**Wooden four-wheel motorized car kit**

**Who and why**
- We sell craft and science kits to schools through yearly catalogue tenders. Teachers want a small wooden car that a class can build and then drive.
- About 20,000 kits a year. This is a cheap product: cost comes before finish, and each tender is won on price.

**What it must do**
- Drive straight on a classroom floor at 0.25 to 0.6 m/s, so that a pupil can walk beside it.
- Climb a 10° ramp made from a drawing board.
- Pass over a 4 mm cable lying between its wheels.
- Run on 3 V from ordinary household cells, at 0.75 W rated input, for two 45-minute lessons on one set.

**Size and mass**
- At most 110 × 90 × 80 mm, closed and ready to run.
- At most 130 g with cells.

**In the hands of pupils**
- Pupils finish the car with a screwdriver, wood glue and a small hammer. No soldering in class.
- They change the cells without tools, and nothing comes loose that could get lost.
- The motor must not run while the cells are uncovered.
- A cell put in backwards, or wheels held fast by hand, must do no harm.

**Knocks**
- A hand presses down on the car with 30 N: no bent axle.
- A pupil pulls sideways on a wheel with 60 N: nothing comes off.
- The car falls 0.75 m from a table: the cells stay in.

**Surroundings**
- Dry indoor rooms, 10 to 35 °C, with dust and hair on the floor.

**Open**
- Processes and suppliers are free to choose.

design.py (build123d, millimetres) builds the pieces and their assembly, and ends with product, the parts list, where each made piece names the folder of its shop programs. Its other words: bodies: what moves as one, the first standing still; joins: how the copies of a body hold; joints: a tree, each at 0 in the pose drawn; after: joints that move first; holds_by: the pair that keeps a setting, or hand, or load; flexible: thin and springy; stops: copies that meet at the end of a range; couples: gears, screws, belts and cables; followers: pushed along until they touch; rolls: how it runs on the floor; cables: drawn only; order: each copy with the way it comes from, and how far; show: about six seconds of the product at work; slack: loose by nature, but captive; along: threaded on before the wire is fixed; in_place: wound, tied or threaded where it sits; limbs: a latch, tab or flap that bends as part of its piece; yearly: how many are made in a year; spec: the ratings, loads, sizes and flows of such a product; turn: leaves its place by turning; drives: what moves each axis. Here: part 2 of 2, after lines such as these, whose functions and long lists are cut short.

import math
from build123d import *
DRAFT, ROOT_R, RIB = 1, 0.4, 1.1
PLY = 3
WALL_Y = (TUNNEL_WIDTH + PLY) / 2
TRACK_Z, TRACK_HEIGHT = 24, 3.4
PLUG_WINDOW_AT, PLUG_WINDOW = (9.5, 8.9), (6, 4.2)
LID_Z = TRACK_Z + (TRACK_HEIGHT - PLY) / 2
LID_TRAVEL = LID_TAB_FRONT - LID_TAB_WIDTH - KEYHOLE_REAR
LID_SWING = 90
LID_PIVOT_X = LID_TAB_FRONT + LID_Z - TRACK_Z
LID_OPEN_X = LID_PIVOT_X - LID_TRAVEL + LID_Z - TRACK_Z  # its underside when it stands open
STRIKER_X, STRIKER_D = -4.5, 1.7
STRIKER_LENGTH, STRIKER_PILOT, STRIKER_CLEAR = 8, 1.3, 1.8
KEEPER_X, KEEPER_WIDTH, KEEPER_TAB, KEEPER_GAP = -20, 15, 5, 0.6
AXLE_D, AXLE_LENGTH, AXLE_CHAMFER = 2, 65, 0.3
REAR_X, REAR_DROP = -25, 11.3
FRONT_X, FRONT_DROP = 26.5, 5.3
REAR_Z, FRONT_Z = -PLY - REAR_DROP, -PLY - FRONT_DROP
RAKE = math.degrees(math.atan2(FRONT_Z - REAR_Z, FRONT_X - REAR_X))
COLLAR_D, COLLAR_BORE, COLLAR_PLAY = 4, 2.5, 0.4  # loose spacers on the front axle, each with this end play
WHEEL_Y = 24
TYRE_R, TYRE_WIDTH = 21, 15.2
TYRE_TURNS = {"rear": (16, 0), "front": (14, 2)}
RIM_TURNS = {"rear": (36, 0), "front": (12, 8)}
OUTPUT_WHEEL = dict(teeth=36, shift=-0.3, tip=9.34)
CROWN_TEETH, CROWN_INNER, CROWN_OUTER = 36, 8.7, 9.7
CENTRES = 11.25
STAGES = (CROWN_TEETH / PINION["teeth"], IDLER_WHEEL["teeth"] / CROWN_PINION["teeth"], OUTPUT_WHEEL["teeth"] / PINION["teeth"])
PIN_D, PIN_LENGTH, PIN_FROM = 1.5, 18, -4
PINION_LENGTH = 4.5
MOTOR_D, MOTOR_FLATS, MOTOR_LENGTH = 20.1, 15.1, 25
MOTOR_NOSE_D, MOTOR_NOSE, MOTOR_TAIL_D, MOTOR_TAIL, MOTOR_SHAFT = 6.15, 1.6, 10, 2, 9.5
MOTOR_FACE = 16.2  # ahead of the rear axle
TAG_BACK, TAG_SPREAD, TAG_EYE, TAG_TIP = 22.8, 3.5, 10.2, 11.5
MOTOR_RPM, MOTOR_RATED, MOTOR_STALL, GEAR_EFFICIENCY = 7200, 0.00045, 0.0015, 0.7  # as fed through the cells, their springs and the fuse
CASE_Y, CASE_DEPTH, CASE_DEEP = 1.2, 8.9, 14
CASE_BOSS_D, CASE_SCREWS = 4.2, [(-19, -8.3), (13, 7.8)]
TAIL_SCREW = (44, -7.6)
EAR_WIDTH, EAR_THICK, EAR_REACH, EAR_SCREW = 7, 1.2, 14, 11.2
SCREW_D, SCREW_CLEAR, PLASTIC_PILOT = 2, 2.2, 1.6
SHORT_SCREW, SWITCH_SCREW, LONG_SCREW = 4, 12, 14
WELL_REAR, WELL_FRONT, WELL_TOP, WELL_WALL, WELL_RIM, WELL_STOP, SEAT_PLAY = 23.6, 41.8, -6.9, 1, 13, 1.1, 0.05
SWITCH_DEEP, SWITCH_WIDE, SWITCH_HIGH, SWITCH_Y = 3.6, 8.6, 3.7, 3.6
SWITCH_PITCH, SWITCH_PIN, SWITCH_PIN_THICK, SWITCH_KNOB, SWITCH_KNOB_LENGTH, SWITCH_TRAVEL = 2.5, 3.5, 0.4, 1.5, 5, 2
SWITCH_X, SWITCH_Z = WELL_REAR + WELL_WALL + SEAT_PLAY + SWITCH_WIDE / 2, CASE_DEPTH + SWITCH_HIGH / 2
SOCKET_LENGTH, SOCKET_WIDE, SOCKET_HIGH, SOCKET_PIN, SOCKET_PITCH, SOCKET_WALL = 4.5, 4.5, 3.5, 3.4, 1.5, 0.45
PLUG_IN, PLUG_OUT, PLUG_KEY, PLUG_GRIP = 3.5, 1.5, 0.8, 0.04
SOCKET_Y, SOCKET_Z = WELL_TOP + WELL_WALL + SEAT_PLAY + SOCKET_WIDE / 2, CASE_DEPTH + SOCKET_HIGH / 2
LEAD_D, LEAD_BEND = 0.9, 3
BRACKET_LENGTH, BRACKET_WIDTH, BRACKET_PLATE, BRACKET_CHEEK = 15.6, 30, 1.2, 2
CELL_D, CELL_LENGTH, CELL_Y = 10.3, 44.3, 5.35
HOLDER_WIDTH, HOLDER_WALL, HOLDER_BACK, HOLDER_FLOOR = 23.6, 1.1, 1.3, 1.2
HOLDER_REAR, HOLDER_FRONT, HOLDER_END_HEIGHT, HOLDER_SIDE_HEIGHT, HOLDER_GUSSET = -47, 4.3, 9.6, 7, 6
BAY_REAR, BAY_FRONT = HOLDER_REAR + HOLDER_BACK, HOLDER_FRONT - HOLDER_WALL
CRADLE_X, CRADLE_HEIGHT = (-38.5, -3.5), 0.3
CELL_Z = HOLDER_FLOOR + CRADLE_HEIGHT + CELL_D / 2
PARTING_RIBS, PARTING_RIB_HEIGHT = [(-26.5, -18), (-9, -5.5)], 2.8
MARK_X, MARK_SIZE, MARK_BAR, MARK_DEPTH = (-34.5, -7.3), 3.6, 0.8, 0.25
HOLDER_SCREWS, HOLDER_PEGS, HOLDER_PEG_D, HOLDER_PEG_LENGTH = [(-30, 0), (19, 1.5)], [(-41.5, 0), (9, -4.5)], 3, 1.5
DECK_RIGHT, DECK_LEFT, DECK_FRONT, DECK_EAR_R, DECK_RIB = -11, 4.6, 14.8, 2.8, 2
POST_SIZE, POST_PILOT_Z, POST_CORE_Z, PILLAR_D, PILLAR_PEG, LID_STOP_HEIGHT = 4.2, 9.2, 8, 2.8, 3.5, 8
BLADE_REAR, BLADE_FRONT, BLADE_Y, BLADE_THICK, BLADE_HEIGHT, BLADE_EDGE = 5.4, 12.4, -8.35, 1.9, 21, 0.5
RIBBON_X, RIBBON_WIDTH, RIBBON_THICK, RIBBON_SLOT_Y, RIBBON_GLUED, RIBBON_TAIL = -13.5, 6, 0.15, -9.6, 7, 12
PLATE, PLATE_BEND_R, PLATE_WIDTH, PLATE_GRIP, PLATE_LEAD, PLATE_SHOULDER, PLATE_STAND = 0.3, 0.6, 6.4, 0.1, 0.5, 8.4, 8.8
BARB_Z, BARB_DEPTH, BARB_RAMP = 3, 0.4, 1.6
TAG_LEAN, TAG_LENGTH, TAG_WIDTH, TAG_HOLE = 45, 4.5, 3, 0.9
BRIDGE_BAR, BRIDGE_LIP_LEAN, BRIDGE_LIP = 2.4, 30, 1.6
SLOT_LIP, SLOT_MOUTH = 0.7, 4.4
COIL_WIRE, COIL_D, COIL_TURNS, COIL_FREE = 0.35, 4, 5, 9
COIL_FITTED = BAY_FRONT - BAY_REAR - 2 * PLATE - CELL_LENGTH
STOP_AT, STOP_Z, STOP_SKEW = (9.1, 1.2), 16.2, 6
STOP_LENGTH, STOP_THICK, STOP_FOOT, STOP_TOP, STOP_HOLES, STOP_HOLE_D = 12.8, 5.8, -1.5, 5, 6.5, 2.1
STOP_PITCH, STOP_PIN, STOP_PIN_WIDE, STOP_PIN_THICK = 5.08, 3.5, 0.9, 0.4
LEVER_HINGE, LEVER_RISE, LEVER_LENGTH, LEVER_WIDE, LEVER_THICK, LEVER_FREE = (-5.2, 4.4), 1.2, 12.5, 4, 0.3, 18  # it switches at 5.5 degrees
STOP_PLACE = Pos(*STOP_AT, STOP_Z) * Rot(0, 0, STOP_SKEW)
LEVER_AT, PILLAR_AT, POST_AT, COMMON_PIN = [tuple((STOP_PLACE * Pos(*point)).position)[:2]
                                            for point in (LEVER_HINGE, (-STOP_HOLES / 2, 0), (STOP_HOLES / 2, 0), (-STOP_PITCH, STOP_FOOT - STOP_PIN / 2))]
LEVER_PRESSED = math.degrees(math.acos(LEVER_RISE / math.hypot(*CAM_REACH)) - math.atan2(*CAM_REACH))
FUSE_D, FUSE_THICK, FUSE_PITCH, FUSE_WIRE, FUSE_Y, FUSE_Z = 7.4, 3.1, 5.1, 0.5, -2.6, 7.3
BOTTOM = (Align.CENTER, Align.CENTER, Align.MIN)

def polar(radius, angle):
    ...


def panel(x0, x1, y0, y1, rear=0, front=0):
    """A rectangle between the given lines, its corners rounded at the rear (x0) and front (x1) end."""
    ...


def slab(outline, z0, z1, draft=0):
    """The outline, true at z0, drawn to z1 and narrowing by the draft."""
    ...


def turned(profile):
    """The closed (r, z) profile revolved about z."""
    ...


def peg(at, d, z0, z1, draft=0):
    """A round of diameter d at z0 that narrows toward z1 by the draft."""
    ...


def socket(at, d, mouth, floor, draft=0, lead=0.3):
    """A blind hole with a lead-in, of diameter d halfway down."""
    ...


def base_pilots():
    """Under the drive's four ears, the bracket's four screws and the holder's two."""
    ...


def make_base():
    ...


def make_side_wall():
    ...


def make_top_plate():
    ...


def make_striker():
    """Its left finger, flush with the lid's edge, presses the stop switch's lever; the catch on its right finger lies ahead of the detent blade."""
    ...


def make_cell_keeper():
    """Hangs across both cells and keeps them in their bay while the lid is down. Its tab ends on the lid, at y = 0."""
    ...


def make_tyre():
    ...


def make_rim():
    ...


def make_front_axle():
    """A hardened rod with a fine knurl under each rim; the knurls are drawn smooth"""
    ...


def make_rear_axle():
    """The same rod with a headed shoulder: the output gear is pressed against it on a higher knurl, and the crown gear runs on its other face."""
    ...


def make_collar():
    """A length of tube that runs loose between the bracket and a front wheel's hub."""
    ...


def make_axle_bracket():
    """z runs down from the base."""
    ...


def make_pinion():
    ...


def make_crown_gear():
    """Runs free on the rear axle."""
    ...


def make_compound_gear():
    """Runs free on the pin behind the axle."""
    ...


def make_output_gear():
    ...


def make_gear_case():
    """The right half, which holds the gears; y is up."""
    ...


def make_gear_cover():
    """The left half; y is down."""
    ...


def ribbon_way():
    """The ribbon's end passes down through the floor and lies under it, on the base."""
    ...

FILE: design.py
def make_cell_holder():
    half, bay = HOLDER_WIDTH / 2, HOLDER_WIDTH / 2 - HOLDER_WALL
    (post_x, post_y), (ear_x, ear_y) = POST_AT, HOLDER_SCREWS[1]
    with BuildPart() as holder:
        add(slab(panel(HOLDER_REAR, HOLDER_FRONT, -half, half, 1, 1), 0, LID_Z, 0.5))
        add(slab(panel(BAY_REAR, BAY_FRONT, -bay, bay), HOLDER_FLOOR, LID_Z, -0.5), mode=Mode.SUBTRACT)
        # The rear wall keeps its full height: it closes the tunnel, and carries the lid in line with the notches when that is slid back
        with BuildSketch(Plane.XZ):
            with BuildLine():
                Polyline((BAY_REAR + 0.5, LID_Z), (BAY_REAR + HOLDER_GUSSET, HOLDER_SIDE_HEIGHT), (BAY_FRONT - 5, HOLDER_SIDE_HEIGHT), (BAY_FRONT - 2, HOLDER_END_HEIGHT),
                         (HOLDER_FRONT + 1, HOLDER_END_HEIGHT), (HOLDER_FRONT + 1, LID_Z), close=True)
            make_face()
        extrude(amount=HOLDER_WIDTH, both=True, mode=Mode.SUBTRACT)
        lip_way = TAG_WIDTH / 2 + 0.2
        add(slab(panel(HOLDER_REAR - 1, BAY_REAR + 1, CELL_Y - lip_way, CELL_Y + lip_way), HOLDER_FLOOR + PLATE_STAND + BRIDGE_BAR, LID_Z, -0.5), mode=Mode.SUBTRACT)
        # The contact plates are pressed down into slots behind lips, their coils standing free
        for wall, inward in ((BAY_REAR, 1), (BAY_FRONT, -1)):
            span = lambda a, b: sorted((wall + inward * a, wall + inward * b))
            lips = slab(panel(*span(-0.5, PLATE + SLOT_LIP), -bay - 0.4, bay + 0.4), HOLDER_FLOOR, HOLDER_END_HEIGHT, 0.5)
            add(lips.chamfer(0.3, None, [lips.edges().group_by(Axis.Z)[-1].sort_by(Axis.X)[-1 if inward > 0 else 0]]))
            for y in (-CELL_Y, CELL_Y):
                grip = (PLATE_WIDTH - PLATE_GRIP) / 2  # the edges that grip have no draft
                across = slab(panel(*span(-1, 2 * SLOT_LIP), y - grip, y + grip), HOLDER_FLOOR, HOLDER_END_HEIGHT)
                for depth, width in ((PLATE, PLATE_WIDTH), (2 * SLOT_LIP, SLOT_MOUTH)):
                    add(slab(panel(*span(0, depth), y - width / 2, y + width / 2), HOLDER_FLOOR, HOLDER_END_HEIGHT, -0.5) & across, mode=Mode.SUBTRACT)
        # Low ribs lift the cells off the ribbon and part them
        for x in CRADLE_X:
            add(slab(panel(x - RIB / 2, x + RIB / 2, -bay - 0.4, bay + 0.4), HOLDER_FLOOR, HOLDER_FLOOR + CRADLE_HEIGHT))
        for x0, x1 in PARTING_RIBS:
            add(slab(panel(x0, x1, -0.5, 0.5), HOLDER_FLOOR, HOLDER_FLOOR + PARTING_RIB_HEIGHT, DRAFT))
        # Plus and minus in the floor under each cell
        with BuildSketch(Plane.XY.offset(HOLDER_FLOOR)):
            with Locations([(x, side * CELL_Y) for x in MARK_X for side in (-1, 1)]):
                Rectangle(MARK_BAR, MARK_SIZE)
            with Locations([(x, side * CELL_Y) for x, side in zip(MARK_X, (1, -1))]):
                Rectangle(MARK_SIZE, MARK_BAR)
        extrude(amount=-MARK_DEPTH, mode=Mode.SUBTRACT)
        # Deck, with an ear for the front screw and a rib that stiffens the detent blade's root
        with BuildSketch():
            add(panel(HOLDER_FRONT - 0.5, DECK_FRONT, DECK_RIGHT, DECK_LEFT, 0, 0.5))
            with Locations(((post_x + ear_x) / 2, ear_y)):
                SlotCenterToCenter(ear_x - post_x, 2 * DECK_EAR_R)
        extrude(amount=HOLDER_FLOOR)
        add(slab(panel(DECK_FRONT - 0.2 - RIB, DECK_FRONT - 0.2, DECK_RIGHT + 0.5, post_y), HOLDER_FLOOR, HOLDER_FLOOR + DECK_RIB, DRAFT))
        add(slab(panel(BLADE_REAR, BLADE_FRONT, BLADE_Y - BLADE_THICK, BLADE_Y, BLADE_EDGE, BLADE_EDGE), HOLDER_FLOOR, BLADE_HEIGHT, 0.5))
        # The stop switch lies on a pegged pillar and a screw post, which is cored from below; the web through both ends as the stop for the open lid's nose
        add(peg(PILLAR_AT, PILLAR_D, STOP_Z, HOLDER_FLOOR, -0.5))
        pin = STOP_HOLE_D / 2 - 0.025
        add(turned([(0, STOP_Z), (pin, STOP_Z), (pin - 0.04, STOP_Z + PILLAR_PEG - 0.3), (pin - 0.3, STOP_Z + PILLAR_PEG), (0, STOP_Z + PILLAR_PEG)]).moved(Location((*PILLAR_AT, 0))))
        add(slab(panel(post_x - POST_SIZE / 2, post_x + POST_SIZE / 2, post_y - POST_SIZE / 2, post_y + POST_SIZE / 2), STOP_Z, HOLDER_FLOOR, -0.5))
        add(slab(panel(HOLDER_FRONT - 0.5, LID_OPEN_X, post_y - 0.7, post_y + 0.7), HOLDER_FLOOR, LID_STOP_HEIGHT, 0.5))
        add(socket(POST_AT, PLASTIC_PILOT, STOP_Z, POST_PILOT_Z), mode=Mode.SUBTRACT)
        add(peg(POST_AT, 2.2, 0, POST_CORE_Z, 0.5), mode=Mode.SUBTRACT)
        # Two pegs locate the holder in the base
        foot = HOLDER_PEG_D / 2
        with Locations(HOLDER_PEGS):
            add(turned([(0, 0), (foot, 0), (foot, 0.4 - HOLDER_PEG_LENGTH), (foot - 0.4, -HOLDER_PEG_LENGTH), (0, -HOLDER_PEG_LENGTH)]))
        add(ribbon_way(), mode=Mode.SUBTRACT)
        for at in HOLDER_SCREWS:
            add(peg(at, SCREW_CLEAR, 0, HOLDER_FLOOR), mode=Mode.SUBTRACT)
    return holder.part


def strip_section(start, heading, run, thick):
    """A bent strip seen from its edge. run: straight lengths and (angle, inner radius) bends in turn, along its middle; a positive angle turns left."""
    at, way, sides = Vector(*start), Vector(1, 0).rotate(Axis.Z, heading), (-thick / 2, thick / 2)
    left = lambda v: v.rotate(Axis.Z, 90)
    with BuildSketch() as section:
        with BuildLine():
            Line([at + left(way) * s for s in sides])
            for item in run:
                if isinstance(item, tuple):
                    angle, radius = item
                    centre = at + left(way) * math.copysign(radius + thick / 2, angle)
                    for s in sides:
                        ThreePointArc([centre + (at + left(way) * s - centre).rotate(Axis.Z, angle * f) for f in (0, 0.5, 1)])
                    at, way = centre + (at - centre).rotate(Axis.Z, angle), way.rotate(Axis.Z, angle)
                else:
                    for s in sides:
                        Line(at + left(way) * s, at + left(way) * s + way * item)
                    at += way * item
            Line([at + left(way) * s for s in sides])
        make_face()
    return section.sketch


CONTACT_RUN = [PLATE_STAND, (TAG_LEAN, PLATE_BEND_R), TAG_LENGTH]
BRIDGE_RUN = [PLATE_STAND + BRIDGE_BAR + 0.4, (BRIDGE_LIP_LEAN, PLATE_BEND_R), BRIDGE_LIP]


def on_tag(out):
    """Chassis x and z of the eye in a front contact's tag, out from the middle of the strip toward its underside."""
    lean, radius, along = math.radians(TAG_LEAN), PLATE_BEND_R + PLATE / 2 - out, TAG_LENGTH - TAG_WIDTH / 2
    return (BAY_FRONT + PLATE_BEND_R - radius * math.cos(lean) + along * math.sin(lean), HOLDER_FLOOR + PLATE_STAND + radius * math.sin(lean) + along * math.cos(lean))


def plate_foot(y):
    """The outline (z, y) of a plate's foot about y, from left to right; each edge has a lead-in, and a barb that bites into its slot."""
    half = PLATE_WIDTH / 2
    edge = [(BARB_Z + BARB_RAMP, half), (BARB_Z, half - BARB_DEPTH), (BARB_Z, half), (PLATE_LEAD, half), (0, half - PLATE_LEAD)]
    return [(z, y + out) for z, out in edge] + [(z, y - out) for z, out in reversed(edge)]


def contact_outline(length):
    side = [(PLATE_SHOULDER, PLATE_WIDTH / 2), (PLATE_SHOULDER, TAG_WIDTH / 2), (length, TAG_WIDTH / 2)]
    return [*plate_foot(0), *((z, -y) for z, y in side), *reversed(side)]


def bridge_outline(length):
    top, inner, outer = PLATE_STAND + BRIDGE_BAR, CELL_Y - PLATE_WIDTH / 2, CELL_Y + PLATE_WIDTH / 2
    lip = [(top, CELL_Y - TAG_WIDTH / 2), (length, CELL_Y - TAG_WIDTH / 2), (length, CELL_Y + TAG_WIDTH / 2), (top, CELL_Y + TAG_WIDTH / 2)]
    return [*plate_foot(CELL_Y), (PLATE_STAND, inner), (PLATE_STAND, -inner), *plate_foot(-CELL_Y), (top, -outer), *lip, (top, outer)]


def contact_strip(run, outline):
    """A plate that stands on z = 0 with its back at x = 0 and the cell toward +x; its top leans back, as a lead-in for the cell's nub."""
    with BuildPart() as strip:
        extrude(Plane.XZ * strip_section((PLATE / 2, 0), 90, run, PLATE), amount=HOLDER_WIDTH / 2, both=True)
        with BuildSketch(Plane.YZ):
            with BuildLine():
                Polyline([(y, z) for z, y in outline(LID_Z)], close=True)
            make_face()
        extrude(amount=TAG_LENGTH, both=True, mode=Mode.INTERSECT)
    return strip.part


def make_cell_contact():
    """The lead-in is also its solder tag."""
    eye_x, eye_z = on_tag(0)
    with BuildPart() as contact:
        add(contact_strip(CONTACT_RUN, contact_outline))
        with Locations(Location((BAY_FRONT - eye_x, 0, eye_z - HOLDER_FLOOR), (0, 90 - TAG_LEAN, 0))):
            Cylinder(TAG_HOLE / 2, 2 * PLATE, mode=Mode.SUBTRACT)
    return contact.part


def make_cell_bridge():
    """Two plates on one bar put the cells in series; the left one takes a plus nub and has the lead-in."""
    return contact_strip(BRIDGE_RUN, bridge_outline)


def make_cell_spring():
    """The coil, drawn as a tube of its fitted length"""
    with BuildPart() as coil:
        with BuildSketch():
            Circle(COIL_D / 2)
            Circle(COIL_D / 2 - COIL_WIRE, mode=Mode.SUBTRACT)
        extrude(amount=COIL_FITTED)
    return coil.part


# ---------------------------------------------------------------- bought parts

def make_motor():
    """Can, end cap and tags; the shaft points along +z from the front face, the tags along +y."""
    with BuildPart() as motor:
        with BuildSketch():
            Circle(MOTOR_D / 2)
            Rectangle(MOTOR_D, MOTOR_FLATS, mode=Mode.INTERSECT)
        extrude(amount=-MOTOR_LENGTH)
        fillet(motor.edges().filter_by(Axis.Z), 1.5)
        chamfer(motor.edges().group_by(Axis.Z)[-1], 0.4)
        add(peg((0, 0), MOTOR_NOSE_D, 0, MOTOR_NOSE))
        add(peg((0, 0), MOTOR_TAIL_D, -MOTOR_LENGTH, -MOTOR_LENGTH - MOTOR_TAIL))
        add(peg((0, 0), AXLE_D + 0.06, -MOTOR_LENGTH - MOTOR_TAIL, MOTOR_NOSE), mode=Mode.SUBTRACT)
        with BuildSketch(Plane.XY.offset(-TAG_BACK)):
            with Locations([(side * TAG_SPREAD, MOTOR_FLATS / 2) for side in (-1, 1)]):
                Rectangle(2, TAG_TIP - MOTOR_FLATS / 2, align=(Align.CENTER, Align.MIN))
            with Locations([(side * TAG_SPREAD, TAG_EYE) for side in (-1, 1)]):
                Circle(0.3, mode=Mode.SUBTRACT)
        extrude(amount=0.15, both=True)
    return motor.part


def make_motor_shaft():
    with BuildPart() as shaft:
        add(peg((0, 0), AXLE_D, -MOTOR_LENGTH - MOTOR_TAIL - 0.5, MOTOR_SHAFT))
        chamfer(shaft.edges().filter_by(GeomType.CIRCLE), 0.2)
    return shaft.part


def make_capacitor():
    """A ceramic disc; its legs pass through the eyes of the motor's tags at x = 0."""
    with BuildPart() as capacitor:
        with Locations((-3.6, 0)):
            Cylinder(2.3, 2)
        fillet(capacitor.edges().filter_by(GeomType.CIRCLE), 0.8)
        for side in (-1, 1):
            with BuildLine() as leg:
                FilletPolyline((1, side * TAG_SPREAD), (-1.3, side * TAG_SPREAD), (-3.2, side * 0.8), radius=1)
            with BuildSketch(Plane.YZ.offset(1).shift_origin((1, side * TAG_SPREAD, 0))):
                Circle(0.25)
            sweep(path=leg.line)
    return capacitor.part


def make_fuse():
    """In chassis coordinates: one leg lies under the plus contact's tag, the other under the stop switch's middle pin."""
    r = FUSE_WIRE / 2
    rear, tag_z = on_tag(PLATE / 2 + r)
    front, pin_z = rear + FUSE_PITCH, STOP_Z + (STOP_THICK - STOP_PIN_THICK) / 2 - r
    legs = ([(rear, FUSE_Y, FUSE_Z), (rear, FUSE_Y, tag_z), (rear, -CELL_Y - TAG_WIDTH / 2, tag_z)],
            [(front, FUSE_Y, FUSE_Z), (front, FUSE_Y, pin_z), (STOP_AT[0] - STOP_PIN_WIDE, FUSE_Y, pin_z)])
    with BuildPart() as fuse:
        with Locations((rear + FUSE_PITCH / 2, FUSE_Y, FUSE_Z)):
            Cylinder(FUSE_D / 2, FUSE_THICK, rotation=(90, 0, 0))
        fillet(fuse.edges().filter_by(GeomType.CIRCLE), 1)
        for points in legs:
            with BuildLine() as leg:
                FilletPolyline(*points, radius=1)
            with BuildSketch(Plane(points[0])):
                Circle(r)
            sweep(path=leg.line)
    return fuse.part


def make_cell():
    with BuildPart() as cell:
        Cylinder(CELL_D / 2, CELL_LENGTH - 1.2, align=BOTTOM)
        chamfer(cell.edges().filter_by(GeomType.CIRCLE), 0.4)
        Cylinder(3.7 / 2, CELL_LENGTH, align=BOTTOM)
    return cell.part


def make_pull_ribbon():
    """Across y, from its glued end under the holder, beneath both cells and back over them: a pull on its tail lifts them out."""
    t, fold, wrap = RIBBON_THICK, 0.3, CELL_D / 2 + 0.02
    sweep_r, upright_y = CELL_D / 2 - 1, CELL_Y + wrap
    run = [RIBBON_GLUED, (-90, fold), HOLDER_FLOOR - 2 * fold - t, (-90, fold), upright_y - sweep_r - RIBBON_SLOT_Y - fold - t / 2, (90, sweep_r),
           CELL_Z - HOLDER_FLOOR - t - sweep_r, (90, wrap), RIBBON_TAIL]
    with BuildPart() as ribbon:
        extrude(Plane.YZ * strip_section((RIBBON_SLOT_Y + fold + t / 2 + RIBBON_GLUED, t / 2), 180, run, t), amount=RIBBON_WIDTH / 2, both=True)
    return ribbon.part


def make_stop_switch():
    """Case and three pins, from the lever's hinge: common, normally open, normally closed. The plunger under the lever is left out"""
    with BuildPart() as switch:
        with BuildSketch():
            add(panel(-STOP_LENGTH / 2, STOP_LENGTH / 2, STOP_FOOT, STOP_TOP, 0.3, 0.3))
            with GridLocations(STOP_HOLES, 0, 2, 1):
                Circle(STOP_HOLE_D / 2, mode=Mode.SUBTRACT)
        extrude(amount=STOP_THICK)
        with Locations((*LEVER_HINGE, STOP_THICK / 2)):
            Box(1.2, 1.4, LEVER_WIDE + 0.1, mode=Mode.SUBTRACT)
        with Locations([(k * STOP_PITCH, STOP_FOOT, STOP_THICK / 2) for k in (-1, 0, 1)]):
            Box(STOP_PIN_WIDE, STOP_PIN, STOP_PIN_THICK, align=(Align.CENTER, Align.MAX, Align.CENTER))
    return switch.part


def make_stop_lever():
    """From its hinge, lying flat."""
    with BuildPart() as lever:
        extrude(strip_section((0, 0), 90, [LEVER_RISE - 2 * LEVER_THICK, (-90, LEVER_THICK), LEVER_LENGTH - 1.5 * LEVER_THICK], LEVER_THICK), amount=LEVER_WIDE / 2, both=True)
    return lever.part


def plug_section(play):
    """What enters the socket, with the rib that keys it."""
    with BuildSketch() as section:
        Rectangle(SOCKET_WIDE - 2 * SOCKET_WALL + play, SOCKET_HIGH - 2 * SOCKET_WALL + play)
        Rectangle(PLUG_KEY + play, (SOCKET_HIGH + play) / 2, align=(Align.CENTER, Align.MIN))
    return Plane.YZ * section.sketch


def make_socket():
    """Its mouth is at x = 0 and its two solder pins point along +x; the contacts inside are left out"""
    with BuildPart() as body:
        Box(SOCKET_LENGTH, SOCKET_WIDE, SOCKET_HIGH, align=(Align.MIN, Align.CENTER, Align.CENTER))
        extrude(plug_section(-PLUG_GRIP), amount=PLUG_IN, mode=Mode.SUBTRACT)
        with Locations([(SOCKET_LENGTH, side * SOCKET_PITCH / 2) for side in (-1, 1)]):
            Box(SOCKET_PIN, 0.5, 0.5, align=(Align.MIN, Align.CENTER, Align.CENTER))
    return body.part


def make_plug():
    with BuildPart() as plug:
        Box(PLUG_OUT, SOCKET_WIDE, SOCKET_HIGH - 0.1, align=(Align.MAX, Align.CENTER, Align.CENTER))
        extrude(plug_section(0), amount=PLUG_IN)
    return plug.part


def make_main_switch():
    """Case and three pins; the knob points along +x, the pins' face is at x = 0."""
    with BuildPart() as switch:
        Box(SWITCH_DEEP, SWITCH_WIDE, SWITCH_HIGH, align=(Align.MIN, Align.CENTER, Align.CENTER))
        with Locations((SWITCH_DEEP - 1.3, 0, 0)):
            Box(1.8, 4 + SWITCH_TRAVEL, 2.7, mode=Mode.SUBTRACT)
        with Locations((SWITCH_DEEP, 0, 0)):
            Box(1, SWITCH_KNOB + SWITCH_TRAVEL, SWITCH_KNOB + 0.2, mode=Mode.SUBTRACT)
        with Locations([(0, k * SWITCH_PITCH, 0) for k in (-1, 0, 1)]):
            Box(SWITCH_PIN, SWITCH_PIN_THICK, 0.6, align=(Align.MAX, Align.CENTER, Align.CENTER))
    return switch.part


def make_switch_knob():
    with BuildPart() as knob:
        with Locations((SWITCH_DEEP - 1.3, 0, 0)):
            Box(1.7, 4, 2.6)
            Box(1.3 + SWITCH_KNOB_LENGTH, SWITCH_KNOB, SWITCH_KNOB, align=(Align.MIN, Align.CENTER, Align.CENTER))
    return knob.part


def make_gear_pin():
    with BuildPart() as pin:
        Cylinder(PIN_D / 2, PIN_LENGTH, align=BOTTOM)
        chamfer(pin.edges().filter_by(GeomType.CIRCLE), PIN_D / 10)
    return pin.part


def tapping_screw(d, length, flat_end=False):
    lead, tip = (0.15 * d, 0.35 * d) if flat_end else (0.8 * d, 0.1 * d)
    with BuildPart() as screw:
        with BuildSketch(Plane.XZ):
            with BuildLine():
                Polyline((0.95 * d, 0.4 * d), (0.95 * d, 0), (d / 2, 0), (d / 2, lead - length), (tip, -length), (0, -length), (0, 0.83 * d), (0.45 * d, 0.83 * d))
                RadiusArc((0.45 * d, 0.83 * d), (0.95 * d, 0.4 * d), 0.55 * d)
            make_face()
        revolve(axis=Axis.Z)
        with BuildSketch(Plane.XY.offset(0.83 * d)):  # cross recess
            Rectangle(d, 0.22 * d)
            Rectangle(0.22 * d, d)
        extrude(amount=-0.45 * d, mode=Mode.SUBTRACT)
    return screw.part


def make_top_screw():
    """Flat-ended, so that full thread draws both plies of the striker up to the lid."""
    return tapping_screw(STRIKER_D, STRIKER_LENGTH, flat_end=True)


def make_short_screw():
    """Flat-ended, so that full thread fills the plywood and no point comes through it."""
    return tapping_screw(SCREW_D, SHORT_SCREW, flat_end=True)


def make_case_screw():
    return tapping_screw(SCREW_D, LONG_SCREW)


def make_switch_screw():
    return tapping_screw(SCREW_D, SWITCH_SCREW)


# ---------------------------------------------------------------- places

CHASSIS = Pos(0, 0, TYRE_R) * Rot(0, RAKE, 0) * Pos(-(REAR_X + FRONT_X) / 2, 0, -(REAR_Z + FRONT_Z) / 2)
AXLES = {"rear": CHASSIS * Pos(REAR_X, 0, REAR_Z), "front": CHASSIS * Pos(FRONT_X, 0, FRONT_Z)}
RIGHT, LEFT, DOWN = Rot(90, 0, 0), Rot(-90, 0, 0), Rot(180, 0, 0)  # each turns a piece's z that way
DRIVE = AXLES["rear"] * Pos(0, CASE_Y, 0)
CASE, COVER = DRIVE * RIGHT, DRIVE * LEFT
MOTOR = DRIVE * Pos(MOTOR_FACE, 0, 0) * Rot(0, -90, 0)
SWITCH = COVER * Pos(SWITCH_X, SWITCH_Y, SWITCH_Z) * Rot(0, 0, 90)
SOCKET = COVER * Pos(WELL_REAR, SOCKET_Y, SOCKET_Z)
MINUS_ENDS = [CHASSIS * Pos(x, side * CELL_Y, CELL_Z) * Rot(0, -side * 90, 0) for x, side in ((BAY_REAR + PLATE, -1), (BAY_FRONT - PLATE, 1))]


def wheel_places(turns):
    """Rear right, rear left, front right, front left."""
    return [AXLES[axle] * side * Pos(0, 0, WHEEL_Y) * Rot(0, 0, sign * turn) for axle in AXLES for side, sign, turn in zip((RIGHT, LEFT), (1, -1), turns[axle])]


def at(x, y, z):
    """A point of the chassis, in the product's frame."""
    return list((CHASSIS * Pos(x, y, z)).position)


def way(x, y, z):
    return list(Vector(x, y, z).rotate(Axis.Y, RAKE))


if __name__ == "__main__":
    wall, tyre, rim, collar, cell = make_side_wall(), make_tyre(), make_rim(), make_collar(), make_cell()
    contact, coil, short_screw, case_screw = make_cell_contact(), make_cell_spring(), make_short_screw(), make_case_screw()
    striker, pilots = make_striker(), base_pilots()
    assembly = Compound(children=[
        CHASSIS * Pos(0, 0, -PLY) * make_base(),  # Base-1
        *[CHASSIS * Pos(0, side * WALL_Y + PLY / 2, 0) * RIGHT * wall for side in (-1, 1)],  # Side wall
        CHASSIS * Pos(0, 0, LID_Z) * make_top_plate(),  # Top plate-1
        CHASSIS * Pos(STRIKER_X, 0, LID_Z + PLY) * Rot(0, 0, 20) * make_top_screw(),  # Top screw-1
        *[CHASSIS * Pos(0, 0, LID_Z - k * PLY) * striker for k in (1, 2)],  # Striker
        CHASSIS * Plane.YZ.offset(KEEPER_X - PLY / 2).location * Pos(0, LID_Z, 0) * make_cell_keeper(),  # Cell keeper-1
        *[place * tyre for place in wheel_places(TYRE_TURNS)],  # Tyre
        *[place * rim for place in wheel_places(RIM_TURNS)],  # Rim
        AXLES["rear"] * RIGHT * make_rear_axle(),  # Rear axle-1
        AXLES["front"] * RIGHT * make_front_axle(),  # Front axle-1
        *[AXLES["front"] * side * Pos(0, 0, (BRACKET_WIDTH + COLLAR_PLAY) / 2) * collar for side in (RIGHT, LEFT)],  # Collar
        CHASSIS * Pos(FRONT_X, 0, -PLY) * DOWN * make_axle_bracket(),  # Axle bracket-1
        CASE * make_gear_case(),  # Gear case-1
        COVER * make_gear_cover(),  # Gear cover-1
        MOTOR * make_motor(),  # Motor-1
        MOTOR * make_motor_shaft(),  # Motor shaft-1
        MOTOR * Pos(0, 0, MOTOR_SHAFT - PINION_LENGTH) * Rot(0, 0, -90) * make_pinion(),  # Pinion-1
        CASE * Rot(0, 0, 180 / CROWN_TEETH) * make_crown_gear(),  # Crown gear-1
        CASE * Pos(-CENTRES, 0, 0) * Rot(0, 0, -180 / CROWN_TEETH / STAGES[1]) * make_compound_gear(),  # Compound gear-1
        CASE * Rot(0, 0, 180 / OUTPUT_WHEEL["teeth"] + 180 / CROWN_TEETH / STAGES[1] / STAGES[2]) * make_output_gear(),  # Output gear-1
        CASE * Pos(-CENTRES, 0, PIN_FROM) * make_gear_pin(),  # Gear pin-1
        *[COVER * Pos(x, -y, CASE_DEPTH) * case_screw for x, y in (*CASE_SCREWS, TAIL_SCREW)],  # Case screw
        COVER * Pos(MOTOR_FACE + TAG_BACK, 0, TAG_EYE) * make_capacitor(),  # Capacitor-1
        CHASSIS * make_cell_holder(),  # Cell holder-1
        *[CHASSIS * Pos(BAY_FRONT, y, HOLDER_FLOOR) * Rot(0, 0, 180) * contact for y in (-CELL_Y, CELL_Y)],  # Cell contact
        CHASSIS * Pos(BAY_REAR, 0, HOLDER_FLOOR) * make_cell_bridge(),  # Cell bridge-1
        *[place * coil for place in MINUS_ENDS],  # Cell spring
        *[place * Pos(0, 0, COIL_FITTED) * cell for place in MINUS_ENDS],  # Cell
        CHASSIS * make_fuse(),  # Fuse-1
        CHASSIS * Pos(RIBBON_X, 0, 0) * make_pull_ribbon(),  # Pull ribbon-1
        CHASSIS * STOP_PLACE * make_stop_switch(),  # Stop switch-1
        CHASSIS * Pos(*LEVER_AT, STOP_Z + STOP_THICK / 2) * Rot(0, 0, LEVER_PRESSED) * make_stop_lever(),  # Stop lever-1
        CHASSIS * Pos(*POST_AT, STOP_Z + STOP_THICK) * make_switch_screw(),  # Switch screw-1
        SOCKET * make_socket(),  # Socket-1
        SOCKET * make_plug(),  # Plug-1
        SWITCH * make_main_switch(),  # Main switch-1
        SWITCH * Pos(0, -SWITCH_TRAVEL / 2, 0) * make_switch_knob(),  # Switch knob-1
        *[CHASSIS * Pos(x, y, -PLY - EAR_THICK) * DOWN * short_screw for x, y in pilots[:4]],  # Short screw
        *[CHASSIS * Pos(x, y, -PLY - BRACKET_PLATE) * DOWN * short_screw for x, y in pilots[4:8]],  # Short screw
        *[CHASSIS * Pos(x, y, HOLDER_FLOOR) * short_screw for x, y in pilots[8:]],  # Short screw
    ])


def made(folder, material, finish, **more):
    return {"folder": folder, "material": material, "finish": finish, **more}


def flat_ended(d, length, pitch, grams):
    return {"bought": f"pan-head tapping screw, flat end, PB{d}x{length}", "finish": "zinc steel", "material": "steel", "grams": grams,
            "threads": [{"male": True, "d": d, "pitch": -pitch, "from": [0, 0, 0], "to": [0, 0, -length]}]}


def lead(colour, *points):
    return {"d": LEAD_D, "finish": f"{colour} plastic", "through": [["frame", at(*point), way(*direction)] for point, direction in points]}


def on_cover(x, y, z):
    """A point of the gear cover, in chassis coordinates."""
    return REAR_X + x, CASE_Y + z, REAR_Z - y


def to_plug(offset, pole):
    """A lead's way down through the base's window, back past the terminal well and round into the plug."""
    x, y, mouth = PLUG_WINDOW_AT[0] + offset, PLUG_WINDOW_AT[1] + 0.6, WELL_REAR - PLUG_OUT
    loop = [polar(LEAD_BEND, math.radians(angle)) for angle in range(90, 271, 45)]
    return [((x, y, 0), UNDER), ((x, y + 1.3, -PLY - 0.8), (0, 1, -1)), ((x - 2.5, CASE_Y + WELL_RIM + 1.8, -PLY - 3.2 - offset / 2), (-1, 0.6, -0.5)),
            *[(on_cover(mouth + ahead, pole, SOCKET_Z + LEAD_BEND + out), (-out, ahead, 0)) for ahead, out in loop]]


def put(copies, direction, travel, **more):
    return {"put": copies, "from": way(*direction), "travel": travel, **more}


def shaft_joint(name, x, z, axis=(0, 1, 0)):
    return {"name": name, "type": "hinge", "on": "frame", "moves": name, "at": at(x, CASE_Y, z), "axis": way(*axis)}


UP, UNDER, AHEAD, BACK, TO_LEFT, TO_RIGHT = (0, 0, 1), (0, 0, -1), (1, 0, 0), (-1, 0, 0), (0, 1, 0), (0, -1, 0)
RATIO = math.prod(STAGES)
MOTOR_NAME = "brushed DC motor, size 130 (FA-130), knurled shaft, 3 V 0.75 W, 2.7 ohm"
SWITCH_NAME = "slide switch SS12D00G5, 50 V 0.5 A"
STOP_NAME = "lever micro switch KW10, 125 V 1 A"
STOP_MID_Z = STOP_Z + STOP_THICK / 2
EYE_X, EYE_Z = on_tag(0)
MOTOR_TAG_X, SOCKET_TAG_X, SWITCH_TAG_Y = MOTOR_FACE + TAG_BACK, WELL_REAR + SOCKET_LENGTH + SOCKET_PIN - 0.5, SWITCH_Y - SWITCH_PIN + 0.5
PLUS_POLE, MINUS_POLE = SOCKET_Y + SOCKET_PITCH / 2, SOCKET_Y - SOCKET_PITCH / 2

product = {
    "name": "Wooden four-wheel motorised car kit",
    "yearly": 20000,
    "pieces": {
        "Base": made("base", "plywood", "plywood"),
        "Side wall": made("side_wall", "plywood", "plywood"),
        "Top plate": made("top_plate", "plywood", "plywood"),
        "Striker": made("striker", "plywood", "plywood"),
        "Cell keeper": made("cell_keeper", "plywood", "plywood"),
        "Tyre": made("tyre", "TPE", "#383d46 plastic"),
        "Rim": made("rim", "PP", "#ffc733 plastic"),
        "Rear axle": made("rear_axle", "bolt steel 23MnB4", "nickel"),
        "Front axle": made("front_axle", "bolt steel 23MnB4", "nickel"),
        "Collar": made("collar", "HDPE", "#c8c8c8 plastic"),
        "Axle bracket": made("axle_bracket", "ABS", "#a0a0a2 plastic"),
        "Gear case": made("gear_case", "ABS", "#a0a0a2 plastic"),
        "Gear cover": made("gear_cover", "ABS", "#a0a0a2 plastic"),
        "Pinion": made("pinion", "acetal (POM)", "white plastic"),
        "Crown gear": made("crown_gear", "acetal (POM)", "white plastic"),
        "Compound gear": made("compound_gear", "acetal (POM)", "white plastic"),
        "Output gear": made("output_gear", "acetal (POM)", "white plastic"),
        "Cell holder": made("cell_holder", "PP", "black plastic"),
        "Cell contact": made("cell_contact", "brass C260", "nickel"),
        "Cell bridge": made("cell_bridge", "brass C260", "nickel"),
        "Cell spring": made("cell_spring", "spring steel", "nickel"),
        "Motor": {"bought": MOTOR_NAME, "finish": "zinc steel", "material": "steel", "grams": 16},
        "Motor shaft": {"bought": MOTOR_NAME, "finish": "steel", "material": "steel", "grams": 0.9},
        "Capacitor": {"bought": "ceramic disc capacitor 100 nF 50 V", "finish": "#c8782d plastic", "material": "ceramic", "grams": 0.1},
        "Main switch": {"bought": SWITCH_NAME, "finish": "nickel", "material": "steel", "grams": 0.3},
        "Switch knob": {"bought": SWITCH_NAME, "finish": "black plastic", "material": "acetal (POM)", "grams": 0.05},
        "Stop switch": {"bought": STOP_NAME, "finish": "black plastic", "material": "PBT", "grams": 0.45},
        "Stop lever": {"bought": STOP_NAME, "finish": "steel", "material": "stainless steel", "grams": 0.1},
        "Socket": {"bought": "header JST B2B-ZR, 2 poles, 50 V 1 A", "finish": "white plastic", "material": "PA66", "grams": 0.06},
        "Plug": {"bought": "plug JST ZHR-2 with crimped 28 AWG leads, 50 V 1 A", "finish": "white plastic", "material": "PA66", "grams": 0.06},
        "Pull ribbon": {"bought": "polyester ribbon 6 mm", "finish": "#c0281e fabric", "material": "fabric", "grams": 0.05, "flexible": True},
        "Fuse": {"bought": "resettable fuse (PTC) MF-R030, 60 V, holds 0.3 A, trips at 0.6 A", "finish": "#d8b030 plastic", "material": "epoxy", "grams": 0.3},
        "Cell": {"bought": "CELL AAA", "grams": 11.5},
        "Gear pin": {"bought": "ISO2338 1.5x18"},
        "Top screw": flat_ended(STRIKER_D, STRIKER_LENGTH, 0.64, 0.14),
        "Short screw": flat_ended(SCREW_D, SHORT_SCREW, 0.64, 0.17),
        "Switch screw": {"bought": "TAPPING 2x12"},
        "Case screw": {"bought": "TAPPING 2x14"},
    },
    "bodies": {
        "frame": ["Base-1"],
        "rear axle": ["Rear axle-1", "Output gear-1", "Rim-1", "Rim-2", "Tyre-1", "Tyre-2"],
        "front axle": ["Front axle-1", "Collar-1", "Collar-2", "Rim-3", "Rim-4", "Tyre-3", "Tyre-4"],
        "compound gear": ["Compound gear-1"],
        "crown gear": ["Crown gear-1"],
        "rotor": ["Motor shaft-1", "Pinion-1"],
        "lid": ["Top plate-1", "Top screw-1", "Striker-1", "Striker-2", "Cell keeper-1"],
        "stop lever": ["Stop lever-1"],
        "main switch": ["Switch knob-1"],
    },

    "joins": [
        *[[f"Side wall-{k}", "Base-1", "glue"] for k in (1, 2)],
        ["Striker-1", "Top plate-1", "glue"],
        ["Striker-2", "Striker-1", "glue"],
        *[["Cell keeper-1", f"Striker-{k}", "glue"] for k in (1, 2)],
        *[[f"Tyre-{k}", f"Rim-{k}", "press"] for k in (1, 2, 3, 4)],
        *[[f"Rim-{k}", "Rear axle-1" if k < 3 else "Front axle-1", "press"] for k in (1, 2, 3, 4)],
        ["Output gear-1", "Rear axle-1", "press"],
        ["Pinion-1", "Motor shaft-1", "press"],
        ["Capacitor-1", "Motor-1", "solder"],
        ["Cell spring-1", "Cell bridge-1", "solder"],
        ["Cell spring-2", "Cell contact-2", "solder"],
        *[[copy, "Cell holder-1", "press"] for copy in ("Cell bridge-1", "Cell contact-1", "Cell contact-2")],
        *[[f"Cell-{k}", "Cell holder-1", "rests"] for k in (1, 2)],  # its coil pinches it endwise, and the keeper under the lid shuts it in
        ["Pull ribbon-1", "Base-1", "glue"],
        ["Fuse-1", "Cell contact-1", "solder"],
        ["Fuse-1", "Stop switch-1", "solder"],
        *[[copy, "Gear cover-1", "glue"] for copy in ("Main switch-1", "Socket-1")],
        ["Plug-1", "Socket-1", "press"],
    ],
    "joints": [
        shaft_joint("rear axle", REAR_X, REAR_Z),
        shaft_joint("front axle", FRONT_X, FRONT_Z),
        shaft_joint("compound gear", REAR_X - CENTRES, REAR_Z),
        shaft_joint("crown gear", REAR_X, REAR_Z),
        shaft_joint("rotor", REAR_X + MOTOR_FACE, REAR_Z, AHEAD),
        # The lid slides back until its rear tabs are free, then swings up. Its front tabs tumble in the keyholes' heads and have no fixed pivot
        # The detent holds it forward. It is the cell cover and its interlock, and no bumper: its nose is flush with the walls, and against an obstacle the tyres slip
        {"name": "lid", "type": "turn-slide", "on": "frame", "moves": "lid", "at": at(LID_PIVOT_X, 0, TRACK_Z), "axis": way(*AHEAD), "about": [0, 1, 0],
         "range": {"slide": [-LID_TRAVEL, 0], "turn": [0, LID_SWING]}, "after": {"lid.slide": -LID_TRAVEL}, "holds_by": ["Cell holder-1", "Striker-2"], "slack": True},
        {"name": "stop lever", "type": "hinge", "on": "frame", "moves": "stop lever", "at": at(*LEVER_AT, STOP_MID_Z), "axis": way(*UP),
         "range": [STOP_SKEW - LEVER_PRESSED, STOP_SKEW + LEVER_FREE - LEVER_PRESSED]},
        {"name": "main switch", "type": "slide", "on": "frame", "moves": "main switch", "at": at(*on_cover(SWITCH_X, SWITCH_Y + SWITCH_DEEP, SWITCH_Z)), "axis": way(*BACK),
         "range": [0, SWITCH_TRAVEL], "holds_by": ["Switch knob-1", "Main switch-1"]},
    ],
    "limbs": [{"name": "detent", "of": "Cell holder-1", "box": [[BLADE_REAR - 0.3, BLADE_Y - BLADE_THICK - 0.3, HOLDER_FLOOR + 0.5], [BLADE_FRONT + 0.3, BLADE_Y + 0.3, BLADE_HEIGHT + 1]],
               "at": at(BLADE_REAR, BLADE_Y - BLADE_THICK / 2, HOLDER_FLOOR), "axis": way(*AHEAD), "range": [0, 5]}],
    "followers": [
        {"joint": "stop lever", "between": ["Stop lever-1", "Striker-2"], "toward": 1},
        {"joint": "detent", "between": ["detent", "Striker-2"], "toward": -1},
    ],
    "stops": [
        {"joint": "lid.slide", "at": 0, "between": ["Top plate-1", "Side wall-1"]},
        {"joint": "lid.slide", "at": -LID_TRAVEL, "between": ["Top plate-1", "Side wall-1"]},
        *[{"joint": "lid.turn", "at": end, "between": ["Top plate-1", "Cell holder-1"]} for end in (0, LID_SWING)],  # its tail on the rear wall, its nose on the web
        *[{"joint": "main switch", "at": end, "between": ["Switch knob-1", "Main switch-1"]} for end in (0, SWITCH_TRAVEL)],
    ],
    "couples": [
        {"follows": "compound gear", "drive": "rear axle", "ratio": -STAGES[2], "between": ["Compound gear-1", "Output gear-1"]},
        {"follows": "crown gear", "drive": "compound gear", "ratio": -STAGES[1], "between": ["Crown gear-1", "Compound gear-1"]},
        {"follows": "rotor", "drive": "crown gear", "ratio": STAGES[0], "between": ["Pinion-1", "Crown gear-1"]},
    ],
    "drives": [{"joint": "rear axle", "by": ["Motor-1", "Motor shaft-1"], "rated": MOTOR_RATED * RATIO * GEAR_EFFICIENCY,
                "peak": MOTOR_STALL * RATIO * GEAR_EFFICIENCY, "speed": MOTOR_RPM / RATIO * 6, "brake": False}],
    "rolls": {"along": [1, 0, 0], "wheels": [["rear axle", "Tyre-1"], ["rear axle", "Tyre-2"], ["front axle", "Tyre-3"], ["front axle", "Tyre-4"]], "driven_by": "rear axle"},
    # One rail: two AAA cells in series (joined by the bridge), 3 V, 0.25 A at rated torque. There is no driver, brake or encoder.
    # Plus contact -> fuse -> stop switch -> plug -> main switch -> motor -> plug -> minus contact, on 28 AWG leads; the capacitor lies across the motor's tags.
    # Stalled, the loop of 4.6 ohm draws 0.65 A from fresh cells and 0.52 A at 2.4 V. The fuse trips from 0.6 A, in a room at 10 degrees from 0.67 A; below that the winding takes up to 1.2 W.
    # The striker holds the stop switch closed only while the lid is forward: 3 to 4 mm back, just past the detent, it opens. That, or the main switch, cuts the motor.
    "cables": [
        lead("red", ((*COMMON_PIN, STOP_MID_Z - 0.3), UNDER), ((PILLAR_AT[0] + 1.2, COMMON_PIN[1] + 0.8, STOP_Z - 2), (1, 0.4, -1)),
             ((STOP_AT[0] - 0.3, STOP_AT[1], LID_STOP_HEIGHT + 3), (0.2, 1, -0.8)), ((PLUG_WINDOW_AT[0] + 0.6, 6.5, 5.5), (0.1, 0.8, -1)), *to_plug(0.8, PLUS_POLE)),
        lead("black", ((EYE_X, CELL_Y, EYE_Z), (1, 1, -1)), ((EYE_X + 2.2, 8.8, 7), (0.2, 0.3, -1)), *to_plug(-0.8, MINUS_POLE)),
        lead("red", (on_cover(SOCKET_TAG_X, PLUS_POLE + 0.3, SOCKET_Z), (-0.6, 0, -1)), (on_cover(SWITCH_X + 0.3, SWITCH_TAG_Y, SWITCH_Z), (-0.6, 0, -1))),
        lead("red", (on_cover(SWITCH_X + SWITCH_PITCH, SWITCH_Y - 1.5, SWITCH_Z + 0.4), (1, 0.6, 0)), (on_cover(MOTOR_TAG_X - 3.5, TAG_SPREAD - 0.5, TAG_TIP + 0.5), (1, 0, -0.2)),
             (on_cover(MOTOR_TAG_X - 0.3, TAG_SPREAD, TAG_TIP - 0.3), (1, -0.4, 0))),
        lead("black", (on_cover(SOCKET_TAG_X, MINUS_POLE, SOCKET_Z + 0.3), AHEAD), (on_cover(MOTOR_TAG_X - 0.3, -TAG_SPREAD, TAG_TIP - 0.3), AHEAD)),
    ],
    "order": [
        put(["Base-1"], UP, 10),
        {"group": "bridge", "steps": [put(["Cell bridge-1"], UP, 10), put(["Cell spring-1"], AHEAD, 10)]},
        {"group": "minus contact", "steps": [put(["Cell contact-2"], UP, 10), put(["Cell spring-2"], BACK, 10)]},
        {"group": "holder", "steps": [
            put(["Cell holder-1"], UP, 10), put(["@bridge"], UP, 26), put(["@minus contact"], UP, 22), put(["Cell contact-1"], UP, 22),
            put(["Stop switch-1", "Stop lever-1"], UP, 10), put(["Switch screw-1"], UP, 14), put(["Fuse-1"], AHEAD, 20), {"put": ["Pull ribbon-1"], "in_place": "threaded"}]},
        put(["@holder"], UP, 20), put(["Short screw-9", "Short screw-10"], UP, 26),  # the plug on its leads drops through the base's window
        {"group": "motor", "steps": [put(["Motor-1", "Motor shaft-1"], UP, 10), put(["Pinion-1"], BACK, 8)]},
        {"group": "output", "steps": [put(["Rear axle-1"], UP, 10), put(["Output gear-1"], TO_RIGHT, 30)]},
        {"group": "drive", "steps": [
            put(["Gear cover-1"], UP, 10), put(["Gear pin-1"], TO_RIGHT, 12), put(["@motor"], TO_RIGHT, 20), put(["Crown gear-1"], TO_RIGHT, 20),
            put(["Compound gear-1"], TO_RIGHT, 15), put(["@output"], TO_RIGHT, 50), put(["Gear case-1"], TO_RIGHT, 40),
            put(["Case screw-1", "Case screw-2", "Case screw-3"], TO_LEFT, 18), {"put": ["Capacitor-1"], "path": [way(-1.5, 0, 0), way(0, 8, 0)]},
            put(["Main switch-1", "Switch knob-1"], TO_LEFT, 10), put(["Socket-1"], TO_LEFT, 10)]},
        put(["Axle bracket-1"], UNDER, 15), put([f"Short screw-{k}" for k in (5, 6, 7, 8)], UNDER, 25),
        put(["@drive"], UNDER, 20), put([f"Short screw-{k}" for k in (1, 2, 3, 4)], UNDER, 25),
        {"put": ["Plug-1"], "path": [way(-PLUG_IN - 0.5, 0, 0), way(0, 10, 0)]},
        put(["Cell-1", "Cell-2"], UP, 26),  # the user fits them in the same way, from above, with the lid open and the ribbon's tail held up
        {"group": "body", "steps": [
            put(["Top plate-1"], UP, 10), put(["Striker-1"], UNDER, 10), put(["Striker-2"], UNDER, 10), put(["Cell keeper-1"], UNDER, 10), put(["Top screw-1"], UP, 14),
            put(["Side wall-1"], TO_RIGHT, 12), put(["Side wall-2"], TO_LEFT, 12)]},
        put(["@body"], UP, 35),  # with the lid slid back, so that the striker comes down behind the free lever
        put(["Front axle-1"], TO_RIGHT, 55), put(["Collar-1"], TO_RIGHT, 25), put(["Collar-2"], TO_LEFT, 25),
        *[step for k, side in zip((1, 2, 3, 4), (TO_RIGHT, TO_LEFT) * 2) for step in (
            {"group": f"wheel {k}", "steps": [put([f"Rim-{k}"], side, 10), put([f"Tyre-{k}"], side, 18)]}, put([f"@wheel {k}"], side, 15))],
    ],
    "show": [
        {"move": {"rear axle": 540}, "seconds": 2, "steady": True},
        {"move": {"lid.slide": -LID_TRAVEL}, "seconds": 0.7},
        {"move": {"lid.turn": LID_SWING}, "seconds": 1},
        {"move": {"main switch": SWITCH_TRAVEL}, "seconds": 0.2},
        {"move": {"main switch": 0}, "seconds": 0.2},
        {"move": {"lid.turn": 0}, "seconds": 0.8},
        {"move": {"lid.slide": 0}, "seconds": 0.5},
        {"move": {"rear axle": 900}, "seconds": 1.3, "steady": True},
    ],
    "spec": {"grams": 100, "volts": 3, "watts": 0.75},
}
